Hand-over note, visit to a facade glazing contractor

They set large panes from scaffolds and under soffits with a telehandler and want a seven-axis vacuum glass manipulator for it. They also hire machines out. Their own yard can weld, drill and change standard parts, and little more.

**Load.** 1,500 kg at the mounting face, its centre up to 200 mm in front of that face and 100 mm off the axis. The first glass frame is for curved panes of 1.5 m radius, up to 440 kg, gripped on the hollow side and set upright.

**Movements.** In and out, sideways and up: at least 200 mm each, 200 mm within 15 s. Swivel at least 80 degrees each way, side tilt at least 15 each way, tilt from level (glass on top) to upright. Rotation in the pane's plane must have no end.

**Truck.** Two tines, 150 mm wide, 60 thick at the heel and tapering to 40, at 1,150 mm centres. A second truck has a quick coupler: upper pin 50 mm, locking pin 30 mm, which sits 397 mm lower and 43 mm nearer the load. The truck may stand 3 degrees out of level.

**Size.** Without the glass frame, at most 1,500 mm wide and 1,100 kg. Standing on the ground with the mounting face level, that face is at most 1,250 mm up, so that panes can be laid on.

**Use.** One person works it from wherever the pane's edge is visible. Ten panes a day without a supply, then charging from 230 V. Rain and grit.

**Safety.** EN 13155, with a factor of two on the grip. No single vacuum fault or loss of power may drop a pane, and a fault must give a warning.

**Business.** About 20 a year, to order. Works cost under 45,000 euros. Processes and suppliers are open.

The designer's answer:

**What 1,500 kg does at the end of seven joints**

The load is 14.7 kN. With the pane upright it hangs far out in front, so I need the order of the axes before any size.

I put reach at the bottom, then side shift, swivel, lift, side tilt, tilt and rotation. The other serious order has the swivel under both slides. Its ring would then also carry the reach: 14.7 kN × 0.25 m, or 3.7 kN·m more. With the slides below, they also keep the truck's directions however the tower is turned.

In this layout the load's centre lies 828 mm ahead of the swivel axis, which makes 12.2 kN·m. Arm, head and a 3 degree slope bring it to about 14. That moment sizes the swivel, not the torque: on a 3 degree slope the load asks only 14.7 × 0.828 × sin 3° = 0.64 kN·m. I buy a worm slewing drive of 4.8 kN·m with a spring brake. Its fifteen M16 on a 175 mm circle see 4 × 14,000 / (15 × 0.175) = 21 kN each, or 136 MPa. The moment goes into the purchase order, because the ball row must be rated for it.

The tines run outside a base 860 mm wide, so the fork pockets stand beside it. Pockets under a wider base would raise everything by at least 90 mm. As it is, the level mounting face comes down to 1,100 mm. The pockets make the machine 1,336 mm wide, and the battery box stands over the rear end of one of them, inside that width. Liners in the pockets leave 68 mm of height for the 60 mm heel. Four M20 screws clamp the tines; at 100 N·m each presses with 100 / (0.2 × 0.02) = 25 kN. The side plates rise at the rear and carry 52 and 32 mm holes for the coupler.

The mass limit decides the floor of the base. A 20 mm plate of 1,130 × 860 weighs 153 kg. A ladder of 80 × 30 and 50 × 30 tube weighs about 23.

**Rollers, tracks and the tower**

All three slides use one combined bearing, sixteen in all, captive in mast channel so that it also holds against uplift. The reach carriage has the hardest job. Its rollers are 545 mm apart and the load hangs 763 mm ahead of the front pair, so that pair carries 14.7 × 1,308 / 545 = 35 kN. With the machine's own weight that is about 22 kN a roller. With the swivel at 30 degrees, the side shift at its end and the load 100 mm off, the nearest roller takes about 27 kN if the frame is stiff enough to share the load, against a static rating of 51.

A 70 mm ring with 19 mm of contact then presses with about 1,200 MPa. The S355 channel would first yield near 600. I could buy hardened rails, but the price says no. A 5 mm strip of 450 HB plate, good for about 2,000, is welded into each flange and milled to a 70.8 mm gauge.

The lift is a tower of four columns. The load hangs 740 mm ahead of the lift's cylinders, which makes 10.9 kN·m. Two columns with rollers 200 mm apart would put 10.9 / (2 × 0.2) = 27 kN on each roller. Four, with rows 200 and 238 mm apart, bring it to 12, or 14 with the moving parts' own weight. Welded columns never stand exactly parallel, so the four rear studs sit in eccentric bushes that are turned to the real spacing and then welded.

**Force at each axis**

One cylinder, 40/25 with 250 mm of stroke, serves reach, shift and both sides of the lift. Four of one size are cheaper to buy and to keep in stock. At 160 bar one pushes 20 kN and pulls 12. The lift's pair pushes 40 kN under about 1,800 kg, which weighs 17.7. A pump of 4 l/min could move that pair at 26 mm/s; I set 20.

Side tilt turns on a hollow shaft in two bronze bushes. At 20 degrees, on the slope and with the load off centre, it needs about 4.2 kN·m and bush friction. A 70/35 cylinder pulls 46 kN on a lever of 109 mm: 5.0 kN·m. This is the tightest axis.

For tilt, one central cylinder would run into that shaft, so two 45/25 cylinders pass outside the tower. Their lever is 185 mm upright but only 59 mm at level, where they push 3.0 kN·m. The load asks 14.7 × 0.125 = 1.84 there. Own weight, friction and slope bring it to about 2.5. The pivot sits 25 mm off the rotation axis, so a centred pane keeps the rods in compression at level.

Rotation needs 14.7 × 0.1 = 1.5 kN·m. A 400 N·m worm gearbox drives a 104-tooth ring through a 17-tooth pinion and gives 2.1 after losses. Its two worm stages lock themselves, so they are the brake. I drive it electrically, because two cables pass the joints more easily than oil.

**Holding glass, and getting lines to it**

Twelve 250 mm pads stand on arms that clamp to two tubes and are turned by hand to the pane's curve. Alternate pads belong to two separate circuits, each with its own pump, tank, valve and fuse. Six pads must hold alone. The lip encloses 238 mm, so at 0.65 bar six pads press with 17.3 kN; with friction 0.5 and a factor of two, that holds 440 kg of flat glass upright if they share it evenly. On the curved pane the lower row keeps only about 1.8. The valves latch, so the pads stay connected to their tanks when the supply is lost. Vacuum switches light a lamp and sound a buzzer, with a 9 V cell as reserve.

Endless rotation calls for a two-passage rotary union. Two vacuum hoses and two motor cables reach the head through the side-tilt shaft's 50 mm bore. Thirteen lines pass through the swivel's centre, and a loop low in the base takes up the reach. The operator carries a radio transmitter and steers by eye; no axis has an encoder, which also saves money.

**What twenty a year pays for**

Castings would need patterns for twenty pieces. Nearly everything is therefore S355 plate, cut, and hollow or mast section, sawn, then MAG welded and painted. Machining is kept to tracks, seats, bores and shafts, and the ring seats are milled after welding. Pins and pinion are 42CrMo4, the arm's plates and their cover S690, and the clamps on the pad tubes are milled aluminium.

Tracks go into their channels first, then the frames are welded. The swivel drive and tower go on the shift carriage, which rolls into the reach carriage, and that into the base. Screwed plates close the channels. The lift carriage drops in from above with arm and yoke, then come power pack, head, electrics, hoses and glass frame. For service a carriage rolls out the same way, most cylinders hang on pins with circlips, and roller rings come off their studs.

**Check against the visit note**

- 1,500 kg at the stated offsets: force and torque met by calculation on every drive, side tilt with the least to spare at its full 20 degrees. At the 15 asked, on the slope, the load takes 14.7 × (0.45 × sin 18° + 0.1 × cos 18°) = 3.4 of 5.2 kN·m, which leaves 1.8 for own weight and friction. The structure is to be tested: the arm plates are estimated at 290 MPa beside their cover, and the rollers may share less evenly than assumed. EN 13155 asks for twice the load without permanent set: 2 × 290 = 580 MPa, which S355 would miss, as it yields at 345. These plates are therefore S690, which yields at 690, and so is their cover, which stretches with them. Welds gain no fatigue life from that; theirs, at 290 MPa and ten panes a day, has to be worked out before release. They need a welding procedure of their own, proved before the first arm is built, and the contractor's yard must not weld on them. The swivel's maker must confirm its ball row for 14 kN·m, and for 26 under the doubled load. That load also brings the nearest reach roller to about 27 + 21 = 48 kN of its 51, so the frame's stiffness must be calculated first.
- 440 kg, 1.5 m radius: the radius is met, and so is the grip on the sum of six pads at friction 0.5. With both manifolds fed alike and the pad tubes level, one circuit's pads would sit 138 mm off the pane's centre, and the worst of them would keep a factor of only about 1.8. The two supply hoses therefore change places at one manifold: each circuit takes odd pads on one tube and even ones on the other, centred on the pane, and its six pads together keep 17.3 × 0.5 / 4.32 = 2.0. Nothing is left over, and the curve lets the weight pull the glass off the lower row, which leans 34 degrees. Each pad has 2.88 kN of suction; a sixth of the weight pulls 0.40 kN off it and 0.60 along it, which leaves 0.5 × 2.88 / (0.60 + 0.5 × 0.40) = 1.8: missed there. The frame needs more pads, as set out below; one circuit must then hold 2 × 440 = 880 kg upright with the tubes level. Wet glass and off-centre panes are to be tested.
- Travels: met, 250 mm on each slide for 200, swivel 90 for 80 and side tilt 20 for 15 degrees each way, tilt 0 to 100, rotation endless.
- 200 mm in 15 s: met, 10 s on the lift and 8 s on the slides.
- Tines and coupler: met on size, with pockets 170 × 68 mm inside at 1,156 mm centres and coupler holes 397 and 43 mm apart. Only screws hold the tines; there is no heel pin. A chain therefore ties the base to the truck's fork carriage. It must bear 1,050 + 1,500 = 2,550 kg, so a 10 mm chain of grade 8, good for 3,150, must come with the machine; it isn't in the model yet. Its ends are shackled into the two 32 mm coupler holes, and it goes round the carriage and is shortened until it is tight, before any lift on tines. Half the load on a 19 mm shackle pin presses the 10 mm side plate with 12,500 / (19 × 10) = 66 MPa.
- 3 degrees out of level: met, included above for the turning axes; the slides pull 12 kN against 2,550 × 9.81 × sin 3° = 1.3.
- Width 1,336 of 1,500 mm and face height 1,100 of 1,250 mm: met.
- Mass: about 1,050 kg without the glass frame, too near 1,100 to count as shown. Welds, oil, hoses and chain have to be summed before release, and the first machine is to be weighed. The frame adds about 120.
- One operator: met by radio. Side tilt has about 0.1 degree of play.
- Repair in their own yard: met for cylinders and roller rings, which are bought parts; missed for the arm, so a spare one must be on offer.
- Ten panes: to be tested. Two minutes of pumping each at 150 A takes 50 of the battery's 120 Ah. A 230 V charger is built in.
- Rain and grit: to be tested. The cabinet is IP65 as bought, before its holes are cut; the charging inlet is IP44.
- EN 13155: factor of two met on the sum of six pads but missed on the lower row, as above; the doubled load met at the arm plates by the estimate, with 580 of 690 MPa, and to be tested; a vacuum fault, a lost supply and the warning are to be tested.
- Cost: not costed; parts and hours must be summed against the 45,000 euros before release. Shared cylinders and bearings, cut plate, welded wear strips and the missing encoders serve it.

**Short of grip on the lower row**

The model that follows has twelve pads and no more. A circuit needs 6 × 2 / 1.8 = 6.7, so eight with equal rows: sixteen in all, on longer tubes. Their places have to be worked out and drawn before release; the 880 kg test still holds up the first upright pane.

design.py (build123d, millimetres) builds the pieces and their assembly, and ends with product, the parts list, where each made piece names the folder of its shop programs. Its other words: bodies: what moves as one, the first standing still; joins: how the copies of a body hold; joints: a tree, each at 0 in the pose drawn; stops: copies that meet at the end of a range; loops: pins that close a linkage; couples: gears, screws, belts and cables; cables: drawn only; order: each copy with the way it comes from, and how far; show: about six seconds of the product at work; stands: false if it is held, hung or bolted down; mounted: what a wall, door or bench holds; carries: the load of its use; yearly: how many are made in a year; spec: the ratings, loads, sizes and flows of such a product; drives: what moves each axis; tools: tool points with their payload; unit: two parts of one bought reducer or screw. Part 1 of 5:

FILE: design.py
"""Seven-axis vacuum glass manipulator for a telehandler's forks, with its frame for curved panes."""

import math

from build123d import *


TRAVEL = 250  # reach, side shift and lift
REACH_OUT, LIFT_UP = 200, 75
SWIVEL_X, ROLL_Z = 160, 925
PIVOT_X, PIVOT_Z = -362, 1069
TILT, SPIN = 54, 11  # pane from the level; frame about its normal
SWIVEL_RANGE, ROLL_RANGE, TILT_RANGE = 90, 20, 100

# Stock and play
SKIN, THIN, WEB, SIDE, PLATE, DECK_T, CHEEK, BLOCK = 2, 6, 8, 10, 12, 15, 20, 40
CHANNEL_W, CHANNEL_H, CHANNEL_WALL = 103, 40, 12  # guide of all three slides; its walls are of one thickness
TRACK_GAUGE, TRACK_PLATE, TRACK_BAND = 70.8, 5, 28.5  # a strip of 450 HB on each flange bears the bearing's 22 kN; both are milled to the gauge after welding
TRACK_T, TRACK_LIP = (CHANNEL_W - TRACK_GAUGE) / 2 - CHANNEL_WALL, 4  # a strip is welded behind its lip, clear of the band that the ring runs on
SIDE_TRACK_T, SIDE_TRACK_W = 4, 30  # in the lift's columns a third strip bears the side roller's 10 kN
COLUMN_H = CHANNEL_H + SIDE_TRACK_T
ROLLER_D, ROLLER_STUD, ROLLER_GAP = 70.1, 35, 8.5  # combined bearing 4.055, shimmed to 36.3 from the cheek to its side roller; gap from cheek to channel
WELD_PLAY, PRESS, VENT, LEAD_IN = 0.5, 0.08, 5, 0.5
FACING, PILOT_PLAY = 2, 0.1  # each slewing ring lies on a milled seat and is centred by a pilot
GREASE_WAY, NIPPLE_THREAD = 4, 8
PITCH = {3: 0.5, 4: 0.7, 5: 0.8, 6: 1, 8: 1.25, 10: 1.5, 12: 1.75, 16: 2, 20: 2.5, 13.16: 1.337, 16.66: 1.337}
CLEAR = {3: 3.4, 4: 4.5, 6: 6.6, 8: 9, 10: 11, 12: 13.5, 16: 17.5, 20: 22}
SINK = {12: 26.9, 16: 33.6}  # ISO 10642 heads
G14, G38 = 13.16, 16.66  # pipe threads G1/4 and G3/8, ISO 228
CIRCLIP = {20: (19, 1.2, 2.6, 4, 2, 4, 3.6), 25: (23.9, 1.2, 3, 4.4, 2, 4, 4.2), 35: (33, 1.5, 3.9, 5.6, 2.5, 5, 4.6), 40: (37.5, 1.75, 4.4, 6, 2.5, 5, 5.6)}  # DIN 471: groove, thickness, back, lug, plier hole, lug width, gap
PIN, BIG_PIN, PIVOT_PIN, PIN_PLAY, CLIP_GAP = 20, 25, 40, 0.05, 0.5  # a cylinder's pin fits its H7 eye and its lugs, which are reamed in line
PIN_HEAD, PIN_TAIL, PIN_FLAT, KEEPER, KEEPER_GAP = 5, 4, 1, (20, 8), 0.2  # a flat on the head lies against a welded keeper
EYE_W, FORK_GAP = 25, 26
FORK_W = FORK_GAP + 2 * PLATE

# Base
BASE_L, BASE_Y, BASE_H = 1130, 430, 190
INNER_Y = BASE_Y - SIDE
RAIL_W, RAIL_H, MEMBER_W, TUBE_WALL = 80, 30, 50, 3
MEMBER_X = (25, 205, 465, 725)
REAR_X, REAR_TOP, REAR_HOLE_Z, GROMMET = BASE_L - WEB, 300, 262, (20, 12)
REACH_Z = 106
EYE_X, EYE_Z, EYE_D, EYE_RING, EYE_TUBE = 1305, 750, 52, 88, 76.1  # quick coupler's top pin
COUPLER_PIN = (1262, 353)
UPRIGHT = [(0, 0), (BASE_L + 5, 0), (1280, 265, 60), (1322, 400, 150), (1275, 620, 90), (1376, 715, 60), (1372, 822, 66), (1112, 816, 90), (911, 501, 200), (680, BASE_H, 30), (0, BASE_H, 10)]
TAB = (1144, 769)
POST, POST_X, POST_Y, POST_TOP, UPPER_BAR_Z = 50, 1135, 275, 1060, 770
SLEEVE_D, SLEEVE_WALL = 14, 2.5  # keeps the cabinet's bolts from crushing a post
DRAIN_D, DRAIN_Z = 8, 10  # lets the rain out of a post, just above the weld at its foot
REACH_CYL_Y, REACH_CYL_Z, REACH_PIN_X = -90, 65, 1006
REACH_L, STOP_SCREWS = 900, [(side * x, y) for x, y in ((25, CHANNEL_WALL / 2), ((CHANNEL_W - CHANNEL_WALL) / 2, 28)) for side in (-1, 1)]
GUIDE_Z, GUIDE_HOLES = 122, [(950, 10 + 28 * k) for k in range(7)]

# Fork pockets
POCKET_L, POCKET_W, POCKET_H, POCKET_WALL = 1000, 180, 90, 5
POCKET_X, POCKET_Z, SPACER = 612, 55, 50
POCKET_Y = BASE_Y + WEB + SPACER + POCKET_W / 2
RIB_X = (-440, -147, 147, 440)
POCKET_BOLTS = [(x, z) for z in (40, 168) for x in (-490, -280, 0, 280, 490)]
FORK_SCREW_X, FORK_SCREW_IN, BOSS_D, BOSS_H = 388, 25, 40, 15
FORK_SCREW_L = (60, 40)  # front and rear, flush with their bosses on a tine of 60 that tapers to 40. Backed out of the pocket, they end 12 and 32 above the ground
LINER, LINER_RAMP = (160, 12, 110), 30  # spreads a screw's 25 kN, at 100 N m, to the pocket's walls; a tine rides up its ends
POCKET_HOLE, RIB_TOE = (-130, 10), (10, 18, 28)  # in the outer wall; a top rib's toe from that wall, its length and height
BRACKET_WINDOW_Z, BRACKET_WINDOW = 132, (240, 40, 15)
GUARD_X, GUARD_Y = 775, -640

# Battery box and cabinet
BOX_X, BOX_Z, BOX_L, BOX_W, BOX_H, LID_H, BOX_WALL = 1100, 197, 280, 200, 305, 80, 4
BOX_Y = -BASE_Y - BOX_W / 2
BOX_SCREWS = [(x, z) for x in (-70, 90) for z in (60, 260)]
BOX_EAR_X, BOX_EAR_Z, LID_EAR_Z = BOX_L / 2 + 14, 240, 310
BATTERY, BATTERY_AT = (220, 172, 330), (20, -7)  # a 330 x 172 x 220 block on its end, its poles to the front
BATTERY_PAD, SQUEEZE = 8, 2  # three foam pads press it on floor and ribs, and take up its tolerance
POLE_Y, POLE_Z, POLE_H, FUSE_H = 52, (290, 40), 16, 20  # plus and minus
POLE_X = BATTERY_AT[0] - BATTERY[0] / 2 - POLE_H
LID_HOLES = [(POLE_X - FUSE_H / 2, BATTERY_AT[1] + POLE_Y), (POLE_X + POLE_H / 2, 5)]
CAB_W, CAB_H, CAB_D, CAB_Z, CAB_WALL, DOOR_D = 600, 600, 230, 710, 1.5, 20
CAB_X = POST_X - POST / 2
CAB_BOLTS = [(x, y) for x in (-POST_Y, POST_Y) for y in (-240, 240)]
DOOR_SCREWS = [(x, y) for x in (-285, 285) for y in (-285, 285)]
HANDLE_L, HANDLE_X, HANDLE_AT = 180, 280, 112
PANEL_AT, PANEL_T = 14, 5  # everything inside the cabinet, and on its far wall and roof
BOARD_L, BOARD_W, BOARD_T, BOARD_AT, STANDOFF = 280, 110, 1.6, (-105, 205), 10
BOARD_HOLES = [(x, y) for x in (-135, -45, 45, 135) for y in (-50, 50)]
BOARD_ROW = [*[f"coil {k}" for k in range(1, 12)], "contactor", "rotation", "suction", "release", "enable", "lift up", "stop", "lamp", "ready"]  # the stop button feeds what stands before it
BOARD_PLUGS = {**{name: (k * 13.5 - 127, -33) for k, name in enumerate(BOARD_ROW)}, "supply": (130, 22), "radio": (-5, 44), "cell": (92, 42), "chain": (108, 42)}
FOOT_T = 3
UNITS = {  # on the panel: length, width, height, places
    "receiver": (130, 100, 55, [(165, 205)]),
    "charger": (190, 100, 60, [(-120, 88)]),
    "controller": (100, 70, 40, [(60, 105)]),
    "contactor": (70, 60, 70, [(195, 105)]),
    "rotation": (40, 36, 45, [(25, 42)]),
    "fuses": (170, 100, 45, [(165, 5)]),
    "breaker": (85, 36, 70, [(-130, 0)]),
    "earth": (50, 14, 14, [(-15, -10)]),
    "pump": (170, 76, 115, [(-130, -100), (130, -100)]),
    "valve": (90, 36, 75, [(-62, -178), (62, -178)]),
    "switch": (32, 32, 80, [(-155, -178), (155, -178)]),
    "warning": (32, 32, 80, [(-222, -178), (222, -178)]),
    "cell": (70, 34, 24, [(-150, -245)]),
}
WALL_HOLES = {"stop": (185, 200), "lamp": (130, 200), "ready": (90, 200), "gauge 1": (180, 125), "gauge 2": (100, 125), "monitor": (90, 45), "filter 1": (190, -55), "filter 2": (125, -55)}  # depth, height
ISOLATOR_AT, ISOLATOR_HOLE, ISOLATOR_STUD, ISOLATOR_BACK, ISOLATOR_SCREWS = (165, 48), 57, 19, 45, [(x, y) for x in (-28, 28) for y in (-28, 28)]
DEVICE_HOLE, FILTER_L = 22.3, 44
ANTENNA_AT, VENT_AT, DOOR_STUD, CASE_STUD, STUD_L = (170, 130), (270, 110), (-60, -60), (-8, 150), 12
GLAND_X, GLAND_AT, GLAND_L, SIDE_GLANDS = (-240, -180, -120, -60, 0, 60, 120, 240), 160, 24, [(270, 40), (-250, 60)]
INLET_Z, INLET_L, INLET_H = 600, 70, 60  # charging inlet on the near post
TANK_D, TANK_L, TANK_Y, TANK_Z, TANK_FEET = 110, 330, 210, 215, [(x, y) for x in (-100, 100) for y in (-68, 68)]

# Reach carriage
REACH_CHEEK_Y = INNER_Y - CHANNEL_H - ROLLER_GAP - CHEEK
REACH_FRONT, REACH_REAR, REACH_BOTTOM, REACH_TOP, NOSE_Z = -198, 690, 52, 205, 100
REACH_ROLLERS = [(95, REACH_Z), (640, REACH_Z)]
NOSE_RIB, NOSE_RIB_X, NOSE_RIB_Z = (160, 16, 5), -110, (126, 172)  # two flats on each cheek, which pass the reach stops
TRAY_Y, TRAY_Z, TRAY_L, TRAY_T, TRAY_R, TRAY_SLOT, TRAY_SLOT_R = 310, 68, 170, 4, 8, (64, 24, 116, 45), 3
SHIFT_L, SHIFT_HALF, SKIN_END, END_THREAD = 800, 265, 720, 14
SHIFT_Z = REACH_TOP + CHANNEL_W / 2
END_SCREWS = [(SHIFT_HALF + ROLLER_GAP + CHANNEL_H - CHANNEL_WALL / 2, SHIFT_Z + z) for z in (-30, 30)]
SHIFT_CYL_X, SHIFT_PIN_Y = 330, 328
SHIFT_LUG_X = (SHIFT_CYL_X - FORK_W / 2, SHIFT_CYL_X + FORK_GAP / 2)

# Cylinders: bore, rod, tube, closed length, stroke, pin, eye width, neck. Each stroke ends where its axis does
SLIDE_CYL = (40, 25, 50, 420, TRAVEL, PIN, EYE_W, 25)
TILT_CYL = (45, 25, 55, 492.5, 254, BIG_PIN, EYE_W, 45)
ROLL_CYL = (70, 35, 80, 286, 83, BIG_PIN, 59, 50)
CYL_BASE, PISTON, PORT = 15, 35, 10
VALVE_H, VALVE_PORTS, NUT, NUT_L = 24, (2, 46), 17, 15  # counterbalance block on a barrel, its two hose ports, and the nut of a 10 mm fitting
LIFT_PORTS, LIFT_PORT_OUT = (0, 44), 84  # the same on a lift cylinder
REACH_BARREL_X = REACH_PIN_X - SLIDE_CYL[3] - REACH_OUT
SHIFT_ROD_Y = SHIFT_PIN_Y - SLIDE_CYL[3] - TRAVEL / 2

# Shift carriage and swivel drive
DECK_Y, DECK_Z, SHIFT_BOTTOM, SHIFT_RIB_Y, SHIFT_RIB = 270, 309, 216, 138, 30
SHIFT_ROLLERS = [(-225, SHIFT_Z), (225, SHIFT_Z)]
DECK_TOP, DECK_HOLE = DECK_Z + CHEEK, 125
DECK_WINDOWS = [((200, 0), 70, 124, 15), ((-195, 0), 70, 210, 25), *[((x, side * 212), 150, 70, 30) for x, side in ((-135, -1), (-135, 1), (60, 1))]]
SLEW_Z, SLEW_H, SLEW_BORE, SLEW_FOOT, SLEW_RATIO = DECK_TOP - FACING, 82, 145, 260, 62
SLEW_INNER_PCD, SLEW_OUTER_PCD, SLEW_RACE, SLEW_BALL, SLEW_BALL_Z = 175, 270, 223, 25, 38
SLEW_WHEEL_BORE = 224.5  # of the worm slewing drive 223, which takes the turntable's pilot
DOG_HALF, DOG_DROP, STOP_FOOT = 30, 38, 90
WORM_OFFSET, WORM_Z, WORM_D, WORM_HALF, MOTOR_PORTS = 175, 43, 40, 150, (200, 222)

# Tower
TABLE_D, TABLE_HOLE = 700, 140
SEAT_D, SEAT_BORE, SEAT_PILOT = 320, 150, SLEW_WHEEL_BORE - PILOT_PLAY
TABLE_Z = SLEW_Z + SLEW_H + PLATE
FLOOR = TABLE_Z + DECK_T
COLUMN_DX, COLUMN_Y, FRONT_TOP, REAR_COLUMN_TOP, BAND_H = 197, 190, 955, 993, 45
TOWER_FRONT, TOWER_REAR, WALL_TOP = SWIVEL_X - COLUMN_DX - CHANNEL_W / 2, SWIVEL_X + COLUMN_DX + CHANNEL_W / 2, 700
FRONT_HORN, REAR_HORN = (120, 800, 930), (85, 780, 968)  # each wall goes on up its columns, against the side rollers: the horn's inner edge, its knee and its top
TOWER_RIB_X, SILL = -62, (-50, 330, 60)  # a sill ties the gussets of each side together
GUSSET_SLOTS, BAND_HORN = [(x, 680) for x in (319, 342)], 34
LIFT_CYL_X, LIFT_CYL_Y, LIFT_FOOT_Z = 72, 172, 465
LIFT_LUG_X = (LIFT_CYL_X - FORK_W / 2, LIFT_CYL_X + FORK_GAP / 2)
LIFT_TOP_Z = LIFT_FOOT_Z + SLIDE_CYL[3] + LIFT_UP
PIPE_D, PIPE_WALL, PIPE_R, PIPE_JOG, PIPE_RUNS = 10, 1.5, 20, 25, (40, 40, 135)
PIPE_OUT, PIPE_GRIP, BANJO_W, BANJO_SEAT = 57, 22, 24, 16  # from the barrel's axis; a pipe's length in its fitting
PACK_OUT, PACK_Z, PACK_FOOT, PACK_SCREWS = 72, 585, 4, [(y, z) for y in (-75, 75) for z in (-90, 90)]
BANK_AT, BANK_PLATE, BANK_SCREWS, BANK_FOOT = 140, 20, [(-24, 72), (24, 72)], -137
BANK_PITCH, BANK_ROWS, HOSE_END = 36, (-119, -87), 45
PACK_POLES = (-170, -200)

# Lift carriage
LIFT_CHEEK_Y = COLUMN_Y - COLUMN_H - ROLLER_GAP - CHEEK
LIFT_FRONT, LIFT_REAR, LIFT_BOTTOM, LIFT_ARCH, LIFT_SHOULDER = -80, 400, 515, 557, 905
LOW_ROLLER_Z, ROLLER_INSET = 550, 30  # the upper rollers end their travel so far below their columns' tops
LIFT_ROLLERS = [(SWIVEL_X + end * COLUMN_DX, z) for end, top in zip((-1, 1), (FRONT_TOP, REAR_COLUMN_TOP)) for z in (LOW_ROLLER_Z, top - ROLLER_INSET - TRAVEL + LIFT_UP)]
ECCENTRIC_D, ECCENTRIC_PLAY, THROW, ECCENTRIC_HEX, ECCENTRIC_HEAD = 45, 0.2, 2.5, 46, 8  # the rear rollers stand in bushes that are turned to the spacing of the welded columns, and then welded
REAR_BLOCK_X, BLOCK_DROP, BLOCK_TOP, BUSH_FLANGE = 330, 85, 83, 4
BLOCK_FACE_D, BLOCK_FACING, BLOCK_MOUTH = 132, 1, 1  # the face under a bush's flange, and the seat's chamfers
JOURNAL, HUB_BORE, BUSH_WALL, SHAFT_BORE, SHAFT_FILLET = 100, 85, 5, 50, 4
RUN, HUB_PLAY, END_PLAY = 0.2, 0.05, 0.3  # a pair of bushes is bored singly and welded in on one mandrel
SHIM_D, SUPPORT_T, SHIM_T, SHIMS = 120, 3.5, 2, 2  # DIN 988: a pack of 0 to 8, in steps of 0.1, takes up the welded stack's length and sets the end play
SHAFT_NOSE, SHAFT_LAND, LAND_END = 80, 97, 95
ROLL_FOOT, ROLL_EAR = (20, 592), (120, ROLL_Z - 20)

# Arm and yoke
ARM_Y, BULKHEAD_X, ARM_TOP, NOSE_R, PIVOT_SEAT = 60, -200, 1005, 48, 48
BUSH_X = (LIFT_FRONT + BLOCK_FACING, REAR_BLOCK_X + BLOCK - BLOCK_FACING)
ARM_ROOT = BUSH_X[0] - BUSH_FLANGE - END_PLAY - CHEEK
YOKE_X, YOKE_Z, YOKE_BAR, HUB_D, HUB_L, COLLAR = 202, 966, 60, 120, 140, 4
YOKE_PLATE_X = (YOKE_X - YOKE_BAR / 2 - PLATE, YOKE_X + YOKE_BAR / 2)
HUB_X, SHAFT_X = 150, BULKHEAD_X - 8
SUPPORT_X = BUSH_X[1] + BUSH_FLANGE + END_PLAY
CAP_X = SUPPORT_X + SUPPORT_T + SHIMS * SHIM_T
SHAFT_END = CAP_X - 1  # short of the cap, which so clamps sleeve and hub against the shaft's shoulder
KEY, KEY_SEAT, HUB_KEYWAY, KEY_FROM = (22, 14, 125, 0.7), 9, 5.4, 12  # DIN 6885 A, on the side of the shaft, where bending is least; so far from the shoulder
HUB_MOUTH = SHAFT_FILLET + LEAD_IN
CAP_D, CAP_BOSS, CAP_BORE, CAP_T, CAP_RIM, CAP_PCD, CAP_THREAD = 116, 84, 46, 20, 8, (HUB_BORE + SHAFT_BORE) / 2, 18
TILT_CYL_Y, STUB_IN, STUB_SEAT, STUB_SCREW, STUB_GROOVE = 252, 50, 54, 25, (21, 10.4)
STUB_HEAD, STUB_PULLER = 6, 12
BAR_END = TILT_CYL_Y - FORK_GAP / 2
YOKE_BAR_L = 172

# Head: x up its slope, z along the pane's normal, on the rotation axis
HEAD_PIVOT = (25, 5)  # lengthens the cylinders' lever toward level, where a centred pane then keeps them in compression
HEAD_Z, HEAD_D, HEAD_WINDOW, HEAD_GROOVE = 30, 540, (270, 220), (464, 8)
HEAD_TOP, HEAD_SEAT, PILOT_W = HEAD_Z + CHEEK, 430, 260
HEAD_FACE = HEAD_TOP - FACING
LUG_Y = ARM_Y + CHEEK + BUSH_FLANGE + 1
CROSS_BAR, BAR_X, BAR_Z = 50, -155, -40
MODULE, RING_TEETH, PINION_TEETH, BACKLASH = 5, 104, 17, 0.4
PINION_X = -MODULE * (RING_TEETH + PINION_TEETH) / 2
RING_BORE, RING_RACE, RING_BALL, RING_BALL_Z, RING_H, RING_INNER_PCD, RING_OUTER_PCD = 330, 412, 20, 25, 50, 365, 460
PINION_Z, PINION_W, PINION_BORE, PINION_KEY, PINION_SEAT, PINION_KEYWAY = 55, 36, 35, (10, 8, 50, 0.4), 5, 3.3
PINION_HUB, PINION_HUB_L, PINION_HOLE, NIP_GUARD = 60, 16, 100, (53, 65, 269)  # the pinion passes the bore that centres its gearbox; radii of its guard
GEARBOX_SCREWS = [(-50, -65), (-50, 65), (20, -72), (20, 72)]
GEAR_WORM_X, GEAR_WORM_Z, GEAR_STAGE_Y, MOTOR_FACE = -62, -62, 185, 66
MOTOR_OFFSET, FIRST_WHEEL, FIRST_WORM, GEAR_RATIOS = 26, 38, 13.6, (32, 30)
TORQUE_SCREWS = [(148, -15), (148, 15)]

# Suction frame: x along the cross beams, y along the rails
FLANGE_Z, FLANGE_D, FLANGE_T, FLANGE_PILOT = HEAD_FACE + RING_H, 560, DECK_T - FACING, RING_RACE + 2 - PILOT_PLAY
FRAME_Z, FRAME_H, SLOT, SPACER_L = FLANGE_Z + FLANGE_T, 50, 20, 40
FRAME_RAIL_X, FRAME_RAIL_W, BEAM_Y, BEAM_W, BEAM_L, RUNG_Y = 240, 50, 860, 30, 1400, 530
FRAME_RAIL_L = 2 * (BEAM_Y - SLOT / 2 - BEAM_W)
FRAME_BOLTS = [(x, y) for x in (-FRAME_RAIL_X, FRAME_RAIL_X) for y in (-125, 125)]
EAR_D, EAR_X, EAR_HOLE = 120, 288, (325, 20, 14)
WASHER_D, WASHER_T, CAP_PLATE = 76, 8, 3
UNION_D, UNION_PCD, UNION_STEM, UNION_PORTS, STEM_PORT = 70, 86, 44, (22, 40), (50, 78)
CARRIER_X, CARRIER_D, CARRIER_WALL, CARRIER_L, CLAMP_R = 640, 42, 5, 1800, 34
CARRIER_PLAY, CARRIER_TAPER = 0.1, (4, 0.4)  # the tube is ground to slide in its open H7 clamps, with a taper at each end
CARRIER_Z = FRAME_Z + FRAME_H + CLAMP_R
BRACKET_BOLT_X, BRACKET_W, CLAMP_EAR, CLAMP_SCREW_X, SLIT = 550, 40, (56, 20), 43, 3
BRACKET_SCREWS = (11, 29)
PAD_D, PAD_PITCH, PAD_ROWS, PAD_ARM, PAD_ARM_W = 250, 275, 6, 190, 30
PAD_SETTING = ((-1, 190, -29), (1, 35, 39))  # each row's side, arm angle and pad angle: a pane of radius 1500
PAD_PIVOT, PAD_PLATE, PAD_SEAL, PAD_SCREW, PAD_PORT_X = 38, 16, 14, (28, 36), 78
FITTING_H, FITTING_L, COUPLING_L, INLET_FITTING_L = 24, 20, 34, 22
PAD_PIVOT_HOLE, BRACKET_HEEL = 10.2, -6
ANGLE_T, ANGLE_EDGE, ANGLE_SHOULDER, ANGLE_TIP, ANGLE_HOLE = 4, 12, 22, 14, 10.5
GALLERY_X, GALLERY_L, PORT_THREAD = -3, 148, 11
MANIFOLD, MANIFOLD_Y, MANIFOLD_PORTS, MANIFOLD_SCREW = (36, 380, 30), -350, (-160, -105, -50, 50, 105, 160), 18

X, Y, Z = Vector(1, 0, 0), Vector(0, 1, 0), Vector(0, 0, 1)
UP = (Align.CENTER, Align.CENTER, Align.MIN)
CUT = Mode.SUBTRACT
BOTH = (-1, 1)


# Features that many pieces share

def aim(at, way, across=None):
    """The place whose z points that way."""
    return Location(Plane(origin=at, z_dir=way, x_dir=across))


def circle_of(d, count, start=0):
    return [(d / 2 * math.cos(a := math.radians(start + k * 360 / count)), d / 2 * math.sin(a)) for k in range(count)]


def outline(*corners, mode=Mode.ADD):
    """A polygon in the open sketch; a third number rounds that corner."""
    face = Face(Wire.make_polygon([c[:2] for c in corners]))
    for x, y, *radius in corners:
        if radius:
            face = face.fillet_2d(radius[0], [min(face.vertices(), key=lambda v: math.hypot(v.X - x, v.Y - y))])
    add(face, mode=mode)


def discs(points, d, mode=Mode.ADD):
    with Locations(*points):
        Circle(d / 2, mode=mode)


def holes(points, d):
    discs(points, d, CUT)


def window(at, w, h, r):
    with Locations(at):
        RectangleRounded(w, h, r, mode=CUT)


def round_bar(at, way, d, length, mode=Mode.ADD):
    with Locations(aim(at, way)):
        Cylinder(d / 2, length, align=UP, mode=mode)


def block(x0, x1, y0, y1, z0, z1, mode=Mode.ADD):
    with Locations(((x0 + x1) / 2, (y0 + y1) / 2, (z0 + z1) / 2)):
        Box(abs(x1 - x0), abs(y1 - y0), abs(z1 - z0), mode=mode)


def bore(at, way, d, depth):
    round_bar(at, way, d, depth, CUT)


def hexagon(at, way, across, long, mode=Mode.ADD):
    with Locations(aim(at, way)):
        add(Solid.extrude(Face(Wire.make_polygon(circle_of(across / math.cos(math.pi / 6), 6))), Z * long), mode=mode)


def blind(at, way, d, depth):
    """A drilled hole with the drill's point."""
    bore(at, way, d, depth)
    with Locations(aim(Vector(at) + way * depth, way)):
        Cone(d / 2, 0, 0.3 * d, align=UP, mode=CUT)


def tapped(at, way, d, depth):
    """A blind thread, drilled three pitches deeper."""
    blind(at, way, tap_drill(d), depth + 3 * PITCH[d])
    bore(at, way, d, depth)


def tap_drill(d):
    return {8: 6.8, 12: 10.2, G14: 11.8, G38: 15.25}.get(d, d - PITCH[d])


def countersunk(points, top, d):
    with Locations(*[(x, y, top) for x, y in points]):
        CounterSinkHole(CLEAR[d] / 2, SINK[d] / 2, counter_sink_angle=90)


def turned(*profile):
    """A solid about z through the points (radius, z)."""
    with BuildPart() as part:
        with BuildSketch(Plane.XZ):
            outline(*profile)
        revolve(axis=Axis.Z)
    return part.part


def ring(outside, inside, z0, z1, edge=0.5):
    a, b = inside / 2, outside / 2
    return turned((a + edge, z0), (b - edge, z0), (b, z0 + edge), (b, z1 - edge), (b - edge, z1), (a + edge, z1), (a, z1 - edge), (a, z0 + edge))


def box_tube(w, h, length, wall=TUBE_WALL, vent=True):
    """Hollow section along z, with a vent where welding closes both its ends."""
    with BuildPart() as tube:
        with BuildSketch():
            RectangleRounded(w, h, 2 * wall)
            RectangleRounded(w - 2 * wall, h - 2 * wall, wall, mode=CUT)
        extrude(amount=length)
        if vent:
            bore((0, h / 2, length / 2), -Y, VENT, wall)
    return tube.part


def round_tube(d, wall, length):
    with BuildPart() as tube:
        with BuildSketch():
            Circle(d / 2)
            Circle(d / 2 - wall, mode=CUT)
        extrude(amount=length)
    return tube.part


def channel(length, depth=CHANNEL_H):
    """Guide along z: its back lies on y = 0, and it opens toward +y."""
    with BuildPart() as bar:
        with BuildSketch():
            Rectangle(CHANNEL_W, depth, align=(Align.CENTER, Align.MIN))
            with Locations((0, CHANNEL_WALL)):
                Rectangle(CHANNEL_W - 2 * CHANNEL_WALL, depth, align=(Align.CENTER, Align.MIN), mode=CUT)
        extrude(amount=length)
    return bar.part


def lead_in(part, *diameters, size=LEAD_IN):
    """Chamfers both mouths of the holes that take a pin or a bush."""
    mouths = [e for e in part.edges().filter_by(GeomType.CIRCLE) if e.is_closed and any(abs(2 * e.radius - d) < 1e-6 for d in diameters)]
    if mouths:
        chamfer(mouths, size)


def plate(thickness, corners, *hole_sets, windows=(), fits=(PIN, BIG_PIN)):
    """A flat piece from its outline, sets of (points, diameter), and windows (place, width, height, radius)."""
    with BuildPart() as flat:
        with BuildSketch():
            outline(*corners)
            for points, d in hole_sets:
                holes(points, d)
            for opening in windows:
                window(*opening)
        extrude(amount=thickness)
        lead_in(flat, *fits)
    return flat.part


def rectangle(x0, x1, y0, y1, *radius):
    return [(x0, y0, *radius), (x1, y0, *radius), (x1, y1, *radius), (x0, y1, *radius)]


def mirrored(*half):
    """An outline from its right half."""
    return [*half, *[(-x, *rest) for x, *rest in reversed(half)]]


def track(length, depth=CHANNEL_H):
    """Stands on a channel's web (y = 0) and lies on its flange (z = 0); the ring runs on its milled band."""
    wide = depth - CHANNEL_WALL + TRACK_LIP
    with BuildPart() as strip:
        add(plate(TRACK_PLATE, rectangle(-length / 2, length / 2, 0, wide)))
        block(-length / 2, length / 2, wide - TRACK_BAND, wide, TRACK_T, TRACK_PLATE, CUT)
    return strip.part


def side_track(length):
    return plate(SIDE_TRACK_T, rectangle(0, length, -SIDE_TRACK_W / 2, SIDE_TRACK_W / 2))


def lug(foot, height, nose, pin=PIN):
    """A cylinder's lug: the pin at the origin, the welded foot at y = -height."""
    with BuildPart() as ear:
        with BuildSketch():
            with BuildLine():
                lean = math.asin(nose / math.hypot(foot / 2, height)) - math.atan2(foot / 2, height)
                touch = (nose * math.cos(lean), -nose * math.sin(lean))
                Polyline((-touch[0], touch[1]), (-foot / 2, -height), (foot / 2, -height), touch)
                ThreePointArc(touch, (0, nose), (-touch[0], touch[1]))
            make_face()
            Circle(pin / 2, mode=CUT)
        extrude(amount=PLATE)
        lead_in(ear, pin)
    return ear.part


def gear_face(teeth, start=0):
    """Involute teeth of 20 degrees, the first one centred on the angle start."""
    pitch = MODULE * teeth / 2
    base, root, tip = pitch * math.cos(math.radians(20)), pitch - 1.25 * MODULE, pitch + MODULE
    involute = lambda r: math.tan(a := math.acos(min(base / r, 1))) - a
    half = lambda r: (math.pi * MODULE - BACKLASH) / 4 / pitch + involute(pitch) - involute(r)
    polar = lambda r, a: (r * math.cos(a), r * math.sin(a))
    low = max(base, root)
    step, edges = 2 * math.pi / teeth, []
    for k in range(teeth):
        a = math.radians(start) + k * step
        for side in BOTH:
            edges.append(Edge.make_three_point_arc(*[polar(r, a + side * half(r)) for r in (low, (low + tip) / 2, tip)]))
            if low > root:
                edges.append(Edge.make_line(polar(root, a + side * half(root)), polar(low, a + side * half(low))))
        edges.append(Edge.make_three_point_arc(polar(tip, a - half(tip)), polar(tip, a), polar(tip, a + half(tip))))
        edges.append(Edge.make_line(polar(root, a + half(root)), polar(root, a + step - half(root))))
    return Face(Wire(edges))


def keyway(bore_d, width, depth):
    with Locations((bore_d / 4 + depth / 2, 0)):
        Rectangle(bore_d / 2 + depth, width)


# Base

def make_side_plate():
    """Side of the base and rear upright in one."""
    bolts = [(POCKET_X + x, z) for x, z in POCKET_BOLTS]
    box = [(BOX_X + x, BOX_Z + z) for x, z in BOX_SCREWS]
    return plate(SIDE, UPRIGHT, ([*bolts, TAB], 10), (box, 8), ([(EYE_X, EYE_Z)], EYE_D), ([COUPLER_PIN], 32))


def make_base_rail():
    return box_tube(RAIL_W, RAIL_H, BASE_L, vent=False)


def make_cross_member():
    return box_tube(MEMBER_W, RAIL_H, 2 * (INNER_Y - RAIL_W))


def make_rear_member():
    return box_tube(RAIL_W, RAIL_H, 2 * (INNER_Y - RAIL_W))


def make_rear_plate():
    feet = [(side * TANK_Y + x, TANK_Z + y) for side in BOTH for x, y in TANK_FEET]
    return plate(WEB, rectangle(-INNER_Y, INNER_Y, RAIL_H, REAR_TOP), (feet, 8), ([(0, REAR_HOLE_Z)], GROMMET[0]))


def make_reach_channel():
    with BuildPart() as guide:
        add(channel(REACH_L))
        for x, y in STOP_SCREWS:
            tapped((x, y, 0), Z, 6, END_THREAD)
    return guide.part


def make_reach_track():
    """Half a channel long, to suit the mill; no roller crosses the butt in its travel."""
    return track(REACH_L / 2)


def make_reach_stop():
    """Closes a reach channel: the carriage stays in the base without its cylinder."""
    return plate(WEB, rectangle(-CHANNEL_W / 2 - 4, CHANNEL_W / 2 + 4, -4, CHANNEL_H, 4), (STOP_SCREWS, CLEAR[6]))


def make_cable_guide():
    """Holds the lines behind the reach carriage until they are below its tail plate."""
    (x, first), (_, last) = GUIDE_HOLES[0], GUIDE_HOLES[-1]
    corners = [(REAR_X, 50), (REAR_X, 130), (x + 20, last + 22, 10), (x - 20, last + 22, 8), (x - 20, first - 22, 8), (x + 20, first - 22, 10)]
    return plate(WEB, corners, (GUIDE_HOLES, GROMMET[0]), fits=())


def make_base_lug():
    return lug(170, REAR_X - REACH_PIN_X, 28)


def make_eye_tube():
    return round_tube(EYE_TUBE, TUBE_WALL, 2 * INNER_Y)


def make_eye_ring():
    with BuildPart() as eye:
        with BuildSketch():
            Circle(EYE_RING / 2)
            Circle(EYE_D / 2, mode=CUT)
        extrude(amount=WEB)
    return eye.part


def make_cabinet_bar():
    return box_tube(POST, POST, 2 * INNER_Y)


def post_holes():
    """Heights of the cabinet's bolts above a post's foot."""
    return [CAB_Z + z - REAR_TOP - POST for _, z in CAB_BOLTS[:2]]


def make_cabinet_post():
    with BuildPart() as post:
        add(box_tube(POST, POST, POST_TOP - REAR_TOP - POST, vent=False))
        for z in post_holes():
            bore((-POST / 2, 0, z), X, SLEEVE_D, POST)
        bore((POST / 2, 0, DRAIN_Z), -X, DRAIN_D, TUBE_WALL)
    return post.part


def make_inlet_pad():
    return plate(THIN, rectangle(-INLET_L / 2 - 15, INLET_L / 2 + 15, -18, 18, 4), ([(side * (INLET_L / 2 + 7), 0) for side in BOTH], 4))


def make_post_sleeve():
    return round_tube(SLEEVE_D, SLEEVE_WALL, POST)


def make_battery_shelf():
    return plate(WEB, [(-BOX_L / 2, 0), (-BOX_L / 2, -BOX_W + 30, 20), (BOX_L / 2, -BOX_W + 30, 20), (BOX_L / 2, 0)])


def make_upright_tab():
    """Bolted to the near upright."""
    return plate(WEB, rectangle(-24, 24, -30, 20, 8), ([(0, 0)], CLEAR[10]))


# Fork pockets: x from their middle, y from the base's side outward

def make_fork_pocket():
    with BuildPart() as pocket:
        add(box_tube(POCKET_W, POCKET_H, POCKET_L, POCKET_WALL, vent=False))
        for side in BOTH:
            bore((-FORK_SCREW_IN, -POCKET_H / 2, POCKET_L / 2 + side * FORK_SCREW_X), Y, CLEAR[20], POCKET_WALL)
        bore((POCKET_W / 2, 0, POCKET_L / 2 - POCKET_HOLE[0]), -X, POCKET_HOLE[1], POCKET_WALL)
    return pocket.part


def make_fork_liner():
    """Lies on the pocket's floor (y = 0), and is tapped in line with the boss below it."""
    wide, thick, long = LINER
    ramp = thick / math.tan(math.radians(LINER_RAMP))
    with BuildPart() as liner:
        with BuildSketch(Plane.ZY):
            outline(*mirrored((long / 2, 0), (long / 2 - ramp, thick)))
        extrude(amount=wide / 2, both=True)
        bore((-FORK_SCREW_IN, 0, 0), Y, 20, thick)
    return liner.part


def make_pocket_spacer():
    return box_tube(SPACER, SPACER, POCKET_L, vent=False)


def make_pocket_bracket():
    return plate(WEB, rectangle(-POCKET_L / 2 - 15, POCKET_L / 2 + 15, 16, 185, 10), (POCKET_BOLTS, CLEAR[10]), windows=[(((a + b) / 2, BRACKET_WINDOW_Z), *BRACKET_WINDOW) for a, b in zip(RIB_X, RIB_X[1:])])


def make_pocket_rib():
    tip, low = WEB + SPACER + POCKET_W - 16, POCKET_Z
    return plate(WEB, [(WEB, 20), (tip - 44, low - 13), (tip - 26, low - 26, 8), (tip, low - 26, 8), (tip, low), (WEB, low)])


def make_pocket_top_rib():
    inset, toe, high = RIB_TOE
    wall, tip, top = WEB + SPACER, WEB + SPACER + POCKET_W - inset, POCKET_Z + POCKET_H
    return plate(DECK_T, [(WEB, POCKET_Z + SPACER), (wall, POCKET_Z + SPACER), (wall, top), (tip, top), (tip, top + high, 6), (tip - toe, top + high, 6), (tip - 2 * toe, top + 12, 10), (WEB + 70, top + 40), (WEB, top + 40)])


def make_fork_boss():
    return ring(BOSS_D, 20, 0, BOSS_H, 1)


def make_box_guard():
    return plate(WEB, [(0, 0), (98, 0), (98, 90, 3), (0, 14)])


# Reach carriage

def make_reach_cheek():
    corners = [(REACH_FRONT, NOSE_Z), (0, NOSE_Z, 20), (40, REACH_BOTTOM, 20), (REACH_REAR, REACH_BOTTOM, 10), (REACH_REAR, REACH_TOP, 10), (REACH_FRONT, REACH_TOP)]
    return plate(CHEEK, corners, (REACH_ROLLERS, ROLLER_STUD), windows=[((222, 128), 140, 66, 30), ((476, 128), 210, 78, 30)])


def make_nose_rib():
    long, high, thick = NOSE_RIB
    return plate(thick, rectangle(-long / 2, long / 2, -high / 2, high / 2))


def make_nose_plate():
    return plate(WEB, mirrored((TRAY_Y, TRAY_Z, 10), (TRAY_Y, NOSE_Z), (REACH_CHEEK_Y, NOSE_Z), (REACH_CHEEK_Y, REACH_TOP)))


def make_nose_tray():
    """A U along x, from its underside."""
    wide, high = 2 * TRAY_Y, REACH_TOP - TRAY_Z
    long, tall, x, z = TRAY_SLOT
    with BuildPart() as tray:
        with BuildSketch(Plane.YZ):
            outline(*mirrored((TRAY_Y, 0, TRAY_R + TRAY_T), (TRAY_Y, high)))
            outline(*mirrored((TRAY_Y - TRAY_T, TRAY_T, TRAY_R), (TRAY_Y - TRAY_T, high)), mode=CUT)
        extrude(amount=TRAY_L)
        with BuildSketch(Plane.XZ):
            with Locations((x, z)):
                RectangleRounded(long, tall, TRAY_SLOT_R)
        extrude(amount=wide, both=True, mode=CUT)
    return tray.part


def make_reach_web():
    """Cross plate that takes the thrust of both slides' cylinders; hoses and cables slide in its window."""
    y, top = REACH_CHEEK_Y, REACH_TOP - SKIN
    corners = [(-y, 60), (-200, 60), (-160, 36), (-20, 36), (20, 60), (y, 60), (y, SHIFT_Z + 25, 15), (SHIFT_PIN_Y - 25, SHIFT_Z + 25, 20), (SHIFT_PIN_Y - 25, top), (-y, top)]
    return plate(PLATE, corners, ([(SHIFT_PIN_Y, SHIFT_Z)], PIN), windows=[((0, 139), 360, 70, 20)])


def make_thrust_plate():
    """The reach cylinder's upper lug, which stiffens the web from cheek to cheek."""
    y, web = REACH_CHEEK_Y, SHIFT_LUG_X[0] + PLATE
    corners = [(web, -y), (web + 20, -y), (REACH_BARREL_X + 24, REACH_CYL_Y - 20, 30), (REACH_BARREL_X + 24, REACH_CYL_Y + 20, 30), (web + 8, y - 60), (web + 8, y), (web, y)]
    return plate(PLATE, corners, ([(REACH_BARREL_X, REACH_CYL_Y)], PIN))


def make_reach_skin():
    """Closes the carriage from above, with ways for the hoses, the shift cylinder's anchor and the reach cylinder's pin."""
    y, x0, x1 = REACH_CHEEK_Y, SHIFT_LUG_X[0] - 2, SHIFT_LUG_X[1] + PLATE + 30
    front = REACH_FRONT + WEB + TRAY_L
    corners = [(front, -y), (SKIN_END, -y, 10), (SKIN_END, y, 10), (x1, y), (x1, 215, 8), (x0, 215, 8), (x0, y), (front, y)]
    return plate(SKIN, corners, ([(REACH_BARREL_X, REACH_CYL_Y)], 36), windows=[((SWIVEL_X + 8, 0), 110, 310, 20)])


def make_tail_plate():
    return plate(WEB, rectangle(-REACH_CHEEK_Y, REACH_CHEEK_Y, 125, REACH_TOP - SKIN))


def make_reach_lug():
    return lug(110, REACH_BARREL_X - SHIFT_LUG_X[0] - PLATE, 24)


def make_anchor_lug():
    y = REACH_CHEEK_Y - SHIFT_PIN_Y
    return plate(PLATE, [(y, -130), (y, 25, 15), (-25, 25, 20), (-25, -70, 20), (y - 15, -130)], ([(0, 0)], PIN))


def make_shift_channel():
    with BuildPart() as guide:
        add(channel(SHIFT_L))
        for _, z in END_SCREWS:
            tapped((z - SHIFT_Z, CHANNEL_WALL / 2, 0), Z, 6, END_THREAD)
            tapped((z - SHIFT_Z, CHANNEL_WALL / 2, SHIFT_L), -Z, 6, END_THREAD)
    return guide.part


def make_shift_track():
    """Half a channel long, like the reach track."""
    return track(SHIFT_L / 2)


def make_end_plate():
    """Closes a shift channel; x from the swivel axis."""
    return plate(WEB, [(332, REACH_TOP, 4), (332, 386, 4), (270, 386, 6), (228, 285, 20), (228, REACH_TOP, 4)], (END_SCREWS, CLEAR[6]))


# Shift carriage

def make_shift_cheek():
    return plate(CHEEK, mirrored((DECK_Y, SHIFT_BOTTOM, 10), (DECK_Y, DECK_Z)), (SHIFT_ROLLERS, ROLLER_STUD))


def make_shift_rib():
    x0, x1, low, gap = SWIVEL_X - SHIFT_HALF + CHEEK, SWIVEL_X + SHIFT_HALF - CHEEK, SHIFT_BOTTOM, SLIDE_CYL[2] / 2 + 3
    notch = [(SHIFT_CYL_X - gap, low), (SHIFT_CYL_X - gap, SHIFT_Z + gap, gap - 1), (SHIFT_CYL_X + gap, SHIFT_Z + gap, gap - 1), (SHIFT_CYL_X + gap, low)]
    return plate(SHIFT_RIB, [(x0, low + 56), (x0 + 170, low + 12, 60), *notch, (x1, low), (x1, DECK_Z), (x0, DECK_Z)])


def make_shift_lug():
    return lug(76, DECK_Z - SHIFT_Z, 24)


def make_swivel_stop():
    """Stands on the deck, over a cheek; the turntable's dog meets it at the end of the swivel."""
    top = TABLE_Z - 6
    return plate(CHEEK, [(-DOG_HALF, DECK_TOP), (-DOG_HALF, top), (-DOG_HALF - 35, top, 10), (-DOG_HALF - STOP_FOOT, DECK_TOP + 15), (-DOG_HALF - STOP_FOOT, DECK_TOP)])


def inner_ring_bolts():
    return circle_of(SLEW_INNER_PCD, 16)[1:]  # the sixteenth place is the ring's filling plug


def make_deck():
    """The swivel drive's foot stands in its recess."""
    with BuildPart() as deck:
        add(plate(CHEEK, rectangle(-SHIFT_HALF, SHIFT_HALF, -DECK_Y, DECK_Y, 10), (inner_ring_bolts(), CLEAR[16]), ([(0, 0)], DECK_HOLE), windows=DECK_WINDOWS))
        bore((0, 0, CHEEK), -Z, SLEW_FOOT + PILOT_PLAY, FACING)
    return deck.part


# Tower

def make_swivel_spacer():
    """Welded under the turntable, at its rim and in its bore; its pilot enters the worm wheel."""
    with BuildPart() as spacer:
        with BuildSketch():
            Circle(SEAT_D / 2)
            Circle(SEAT_BORE / 2, mode=CUT)
            holes(circle_of(SLEW_OUTER_PCD, 16), CLEAR[16])
        extrude(amount=DECK_T)
        with BuildSketch(Plane.XY.offset(PLATE)):
            Circle(SEAT_D / 2)
            Circle(SEAT_PILOT / 2, mode=CUT)
        extrude(amount=DECK_T, mode=CUT)
    return spacer.part


def make_turntable():
    with BuildPart() as table:
        with BuildSketch():
            Circle(TABLE_D / 2)
            Circle(TABLE_HOLE / 2, mode=CUT)
        extrude(amount=DECK_T)
        countersunk(circle_of(SLEW_OUTER_PCD, 16), DECK_T, 16)
    return table.part


def make_front_column():
    return channel(FRONT_TOP - FLOOR, COLUMN_H)


def make_rear_column():
    return channel(REAR_COLUMN_TOP - FLOOR, COLUMN_H)


def make_front_track():
    return track(FRONT_TOP - FLOOR, COLUMN_H)


def make_rear_track():
    return track(REAR_COLUMN_TOP - FLOOR, COLUMN_H)


def make_front_side_track():
    return side_track(FRONT_TOP - FLOOR)


def make_rear_side_track():
    return side_track(REAR_COLUMN_TOP - FLOOR)


def make_column_band():
    return plate(THIN, rectangle(-CHANNEL_W / 2, CHANNEL_W / 2, -BAND_H, 0, 3))


def make_rear_band():
    """Its horn ends short of the tilt hoses, which rise past it with the lift."""
    half = CHANNEL_W / 2
    return plate(THIN, [(-half, -BAND_H), (half, -BAND_H, 3), (half, 0, 3), (-half - BAND_HORN, 0, 3), (-half - BAND_HORN, -18, 5), (-half - 12, -24, 20)])


def make_front_gusset():
    return plate(WEB, [(-112, FLOOR), (37, FLOOR), (37, 597, 20), (6, 712, 5), (-97, 712, 10), (-112, 690, 10)])


def make_rear_gusset():
    return plate(WEB, [(165, FLOOR), (400, FLOOR), (400, 726, 5), (290, 726, 20), (165, 590, 20)], windows=[(at, 10, 68, 4) for at in GUSSET_SLOTS])


def make_tower_sill():
    front, rear, high = SILL
    return plate(SIDE, [(front, FLOOR), (rear, FLOOR), (rear, FLOOR + 15), (rear - 70, FLOOR + high, 30), (front + 40, FLOOR + high, 30), (front, FLOOR + 25)])


def make_swivel_dog():
    return plate(CHEEK, rectangle(-DOG_HALF, DOG_HALF, -DOG_DROP, 0))


def make_tower_rib():
    return plate(WEB, [(0, 0), (42, 0), (42, 15), (12, 260, 4), (0, 260)])


def horn(inner, knee, top):
    """A wall's outline from the top of a column down to the wall's upper edge."""
    return [(COLUMN_Y, top, 5), (COLUMN_Y - COLUMN_H + 8, top, 10), (inner, knee, 60), (inner, WALL_TOP, 65)]


def make_front_wall():
    return plate(WEB, mirrored((COLUMN_Y, FLOOR), *horn(*FRONT_HORN)), windows=[((0, 550), 200, 130, 50)])


def make_rear_wall():
    """All hoses and cables leave through the notch in its foot."""
    return plate(WEB, mirrored((112, FLOOR + 44, 10), (112, FLOOR), (COLUMN_Y, FLOOR), *horn(*REAR_HORN)), ([(y, PACK_Z + z) for y, z in PACK_SCREWS], 8))


def make_foot_lug():
    return lug(52, LIFT_FOOT_Z - FLOOR, 22)


def oil_pipe_path():
    """From the banjo on the lift cylinder's top port down, with a jog back toward the barrel, to the counterbalance block."""
    with BuildLine(Plane.XZ) as path:
        line = Line((0, 0), (0, -PIPE_RUNS[0]))
        for run, angle in zip(PIPE_RUNS[1:], (-PIPE_JOG, PIPE_JOG)):
            arc = JernArc(line @ 1, line % 1, PIPE_R, angle)
            line = Line(arc @ 1, arc @ 1 + (arc % 1) * run)
    return path.wire()


def make_oil_pipe():
    with BuildPart() as pipe:
        with BuildSketch():
            Circle(PIPE_D / 2)
            Circle(PIPE_D / 2 - PIPE_WALL, mode=CUT)
        sweep(path=oil_pipe_path())
    return pipe.part

# Lift carriage

def make_lift_cheek():
    """A riser takes the lift cylinder's lugs; the notch lets the yoke swing, and hoses pass under the arch."""
    riser, top = LIFT_TOP_Z + 50, LIFT_SHOULDER - 20
    corners = [(LIFT_FRONT, LIFT_BOTTOM, 10), (10, LIFT_BOTTOM, 10), (50, LIFT_ARCH, 20), (275, LIFT_ARCH, 20), (315, LIFT_BOTTOM, 10), (LIFT_REAR, LIFT_BOTTOM, 10), (LIFT_REAR, top, 10), (285, top, 10), (285, 770, 10),
               (240, 770, 10), (240, 690, 20), (135, 690, 20), (115, riser, 10), (30, riser, 10), (0, LIFT_SHOULDER, 20), (LIFT_FRONT, LIFT_SHOULDER)]
    seats = [(x, z + THROW) for x, z in LIFT_ROLLERS[2:]]
    return plate(CHEEK, corners, (LIFT_ROLLERS[:2], ROLLER_STUD), (seats, ECCENTRIC_D), windows=[((25, 660), 110, 90, 30), ((335, 670), 70, 130, 30)])


def make_eccentric_bush():
    """From the cheek's inner face; a roller's stud is welded in its bore."""
    r = (ECCENTRIC_D - ECCENTRIC_PLAY) / 2
    with BuildPart() as sleeve:
        add(turned((0, 0), (r, 0), (r, CHEEK - LEAD_IN), (r - LEAD_IN, CHEEK), (0, CHEEK)))
        hexagon((0, 0, 0), -Z, ECCENTRIC_HEX, ECCENTRIC_HEAD)
        bore((0, -THROW, CHEEK), -Z, ROLLER_STUD, CHEEK + ECCENTRIC_HEAD)
    return sleeve.part


def make_bearing_block():
    y, seat = LIFT_CHEEK_Y, JOURNAL + 2 * BUSH_WALL
    with BuildPart() as housing:
        add(plate(BLOCK, mirrored((y, -BLOCK_DROP), (y, -40), (50, BLOCK_TOP, 60)), ([(0, 0)], seat)))
        bore((0, 0, BLOCK), -Z, BLOCK_FACE_D, BLOCK_FACING)
        lead_in(housing, seat, size=BLOCK_MOUTH)
        bore((0, BLOCK_TOP, BLOCK / 2), -Y, tap_drill(6), BLOCK_TOP)
        bore((0, BLOCK_TOP, BLOCK / 2), -Y, 6, NIPPLE_THREAD)
    return housing.part


def make_roll_beam():
    return plate(PLATE, rectangle(-LIFT_CHEEK_Y, LIFT_CHEEK_Y, LIFT_ARCH, ROLL_FOOT[1] + 32), ([ROLL_FOOT], BIG_PIN))


def make_lift_lug():
    back = LIFT_CYL_Y - LIFT_CHEEK_Y - CHEEK
    return plate(PLATE, [(-back, -30), (22, -24, 18), (22, 22, 18), (-back, 45)], ([(0, 0)], PIN))


def bush(journal, wall, length, greased=True):
    """Flanged bronze bush: the flange stands on z = 0, the seat is pressed in below, and the bore closes by that press."""
    a, b, c = (journal + PRESS) / 2, journal / 2 + wall + PRESS / 2, journal / 2 + wall + 9
    with BuildPart() as sleeve:
        add(turned((a + 0.8, -length), (b - 0.8, -length), (b, 0.8 - length), (b, 0), (c, 0), (c, BUSH_FLANGE), (a + 0.8, BUSH_FLANGE), (a, BUSH_FLANGE - 0.8), (a, 0.8 - length)))
        if greased:
            bore((0, 0, BLOCK_FACING - BLOCK / 2), X, GREASE_WAY, c)
    return sleeve.part


def make_roll_bush():
    return bush(JOURNAL, BUSH_WALL, BLOCK - BLOCK_FACING - 1)


# Arm and yoke

def key_seat():
    return aim((0, HUB_BORE / 2 - KEY_SEAT, HUB_X - SHAFT_X + KEY_FROM + KEY[2] / 2), Y, Z)


def make_roll_shaft():
    """Hollow, for the head's hoses and cable; z from its front end."""
    step, end, a = HUB_X - SHAFT_X, SHAFT_END - SHAFT_X, SHAFT_BORE / 2
    front, rear = (JOURNAL - RUN) / 2, (HUB_BORE - HUB_PLAY) / 2
    nose, land, shoulder = SHAFT_NOSE / 2, SHAFT_LAND / 2, BULKHEAD_X + PLATE - SHAFT_X  # the bulkhead is welded against it
    with BuildPart() as shaft:
        add(turned((a, 0), (nose - 1, 0), (nose, 1), (nose, shoulder), (land, shoulder), (land, LAND_END), (front, LAND_END + front - land),
                   (front, step - LEAD_IN), (front - LEAD_IN, step), (rear, step, SHAFT_FILLET), (rear, end - 1), (rear - 1, end), (a, end)))
        with BuildSketch(Plane(key_seat())):
            SlotOverall(KEY[2], KEY[0])
        extrude(amount=KEY[1], mode=CUT)
        for x, y in circle_of(CAP_PCD, 6):
            tapped((x, y, end), -Z, 8, CAP_THREAD)
    return shaft.part


def make_arm_plate():
    """Rises straight to the pivot, so that the head clears it lying level; the undercut lets the cross bar by."""
    with BuildPart() as arm:
        with BuildSketch():
            with BuildLine():
                top, under = [(PIVOT_X + NOSE_R * math.cos(math.radians(a)), PIVOT_Z + NOSE_R * math.sin(math.radians(a))) for a in (67, 234)]
                Polyline(top, (ARM_ROOT, ARM_TOP + 8), (ARM_ROOT, 845))
                FilletPolyline((ARM_ROOT, 845), (-200, 845), (-258, 950), under, radius=(40, 160))
                ThreePointArc(top, (PIVOT_X - NOSE_R, PIVOT_Z), under)
            make_face()
            holes([(PIVOT_X, PIVOT_Z)], PIVOT_SEAT)
        extrude(amount=CHEEK)
        lead_in(arm, PIVOT_SEAT)
    return arm.part


def make_root_plate():
    """Held square by a sleeve on the journal, and welded to the shaft from the front only."""
    return plate(CHEEK, rectangle(-92, 92, -92, 98, 25), ([(0, 0)], JOURNAL), fits=[JOURNAL])


def make_bulkhead():
    return plate(PLATE, rectangle(-ARM_Y, ARM_Y, -70, ARM_TOP - ROLL_Z - THIN), ([(0, 0)], SHAFT_NOSE + WELD_PLAY))


def make_arm_cover():
    return plate(THIN, rectangle(BULKHEAD_X, ARM_ROOT, -ARM_Y, ARM_Y))


def make_pivot_bush():
    return bush(PIVOT_PIN, (PIVOT_SEAT - PIVOT_PIN) / 2, CHEEK - 1, greased=False)  # greased through its pin


def make_yoke_hub():
    """The yoke plates are welded against its collar; bore and keyway are cut after that. Its mouth clears the shaft's fillet."""
    a, b, near, far = HUB_BORE / 2, HUB_D / 2, YOKE_PLATE_X[0] + PLATE - HUB_X, YOKE_PLATE_X[1] - HUB_X
    with BuildPart() as hub:
        add(turned((a + HUB_MOUTH, 0), (b - 1, 0), (b, 1), (b, near), (b + COLLAR, near), (b + COLLAR, far), (b, far), (b, HUB_L - 1), (b - 1, HUB_L), (a + 1, HUB_L), (a, HUB_L - 1), (a, HUB_MOUTH)))
        with BuildSketch():
            keyway(HUB_BORE, KEY[0], HUB_KEYWAY)
        extrude(amount=HUB_L, mode=CUT)
    return hub.part


def make_yoke_plate():
    """From the roll axis, with the side-tilt cylinder's ear on one side."""
    y, low, top = BAR_END - 45, YOKE_Z - ROLL_Z - YOKE_BAR / 2, YOKE_Z - ROLL_Z + YOKE_BAR / 2
    ear = (ROLL_EAR[0], ROLL_EAR[1] - ROLL_Z)
    return plate(PLATE, [(-y, low + 8, 5), (-110, low - 10, 30), (-60, -82, 60), (ear[0] - 55, -76, 60), (ear[0] + 28, ear[1] - 28, 26), (ear[0] + 35, low + 8, 10), (y, low + 8, 5), (y, top - 8, 5), (0, top + 13, 200), (-y, top - 8, 5)],
                 ([(0, 0)], HUB_D + WELD_PLAY), ([ear], BIG_PIN))


def stub_seat(at, way, half):
    """A reamed seat for a stub pin in the end of a square bar, and its set screw."""
    blind(at, way, BIG_PIN, STUB_SEAT)
    with Locations(aim(at, way)):
        Cone(BIG_PIN / 2 + LEAD_IN, BIG_PIN / 2, LEAD_IN, align=UP, mode=CUT)
    bore(Vector(at) + way * STUB_SCREW + X * half, -X, 10, half)


def make_yoke_bar():
    with BuildPart() as bar:
        Box(YOKE_BAR, YOKE_BAR, YOKE_BAR_L, align=UP)
        stub_seat((0, 0, 0), Z, YOKE_BAR / 2)
    return bar.part


def make_roll_spacer():
    """The rear journal: a sleeve through the rear bush, by which the end cap clamps the yoke's hub."""
    return ring(JOURNAL - RUN, HUB_BORE + HUB_PLAY, 0, CAP_X - HUB_X - HUB_L)


def make_end_cap():
    a, boss, rim = CAP_BORE / 2, CAP_BOSS / 2, CAP_D / 2
    with BuildPart() as cap:
        add(turned((a, 0), (rim - 0.5, 0), (rim, 0.5), (rim, CAP_RIM), (boss, CAP_RIM + 4), (boss, CAP_T - 1), (boss - 1, CAP_T), (a + 2, CAP_T), (a, CAP_T - 2)))
        for x, y in circle_of(CAP_PCD, 6):
            bore((x, y, 0), Z, CLEAR[8], CAP_T)
    return cap.part


def headed_pin(d, grip, play=PIN_PLAY):
    """Head on z = 0, shank down, with a DIN 471 groove beyond the grip."""
    r, (groove, thick, *_), head = (d - play) / 2, CIRCLIP[d], d / 2 + 4
    near, far = -grip - CLIP_GAP, -grip - CLIP_GAP - thick - 0.1
    with BuildPart() as pin:
        add(turned((0, PIN_HEAD), (head - 1, PIN_HEAD), (head, PIN_HEAD - 1), (head, 0), (r, 0), (r, near), (groove / 2, near), (groove / 2, far), (r, far), (r, far - PIN_TAIL + 1), (r - 1, far - PIN_TAIL), (0, far - PIN_TAIL)))
        block(d / 2 + PIN_FLAT, d, -d, d, 0, PIN_HEAD, CUT)
    return pin.part


def make_pin_keeper():
    with BuildPart() as keeper:
        Box(KEEPER[0], PIN_HEAD, KEEPER[1], align=UP)
    return keeper.part


def make_cylinder_pin():
    return headed_pin(PIN, FORK_W)


def make_roll_pin():
    return headed_pin(BIG_PIN, YOKE_BAR + 2 * PLATE)
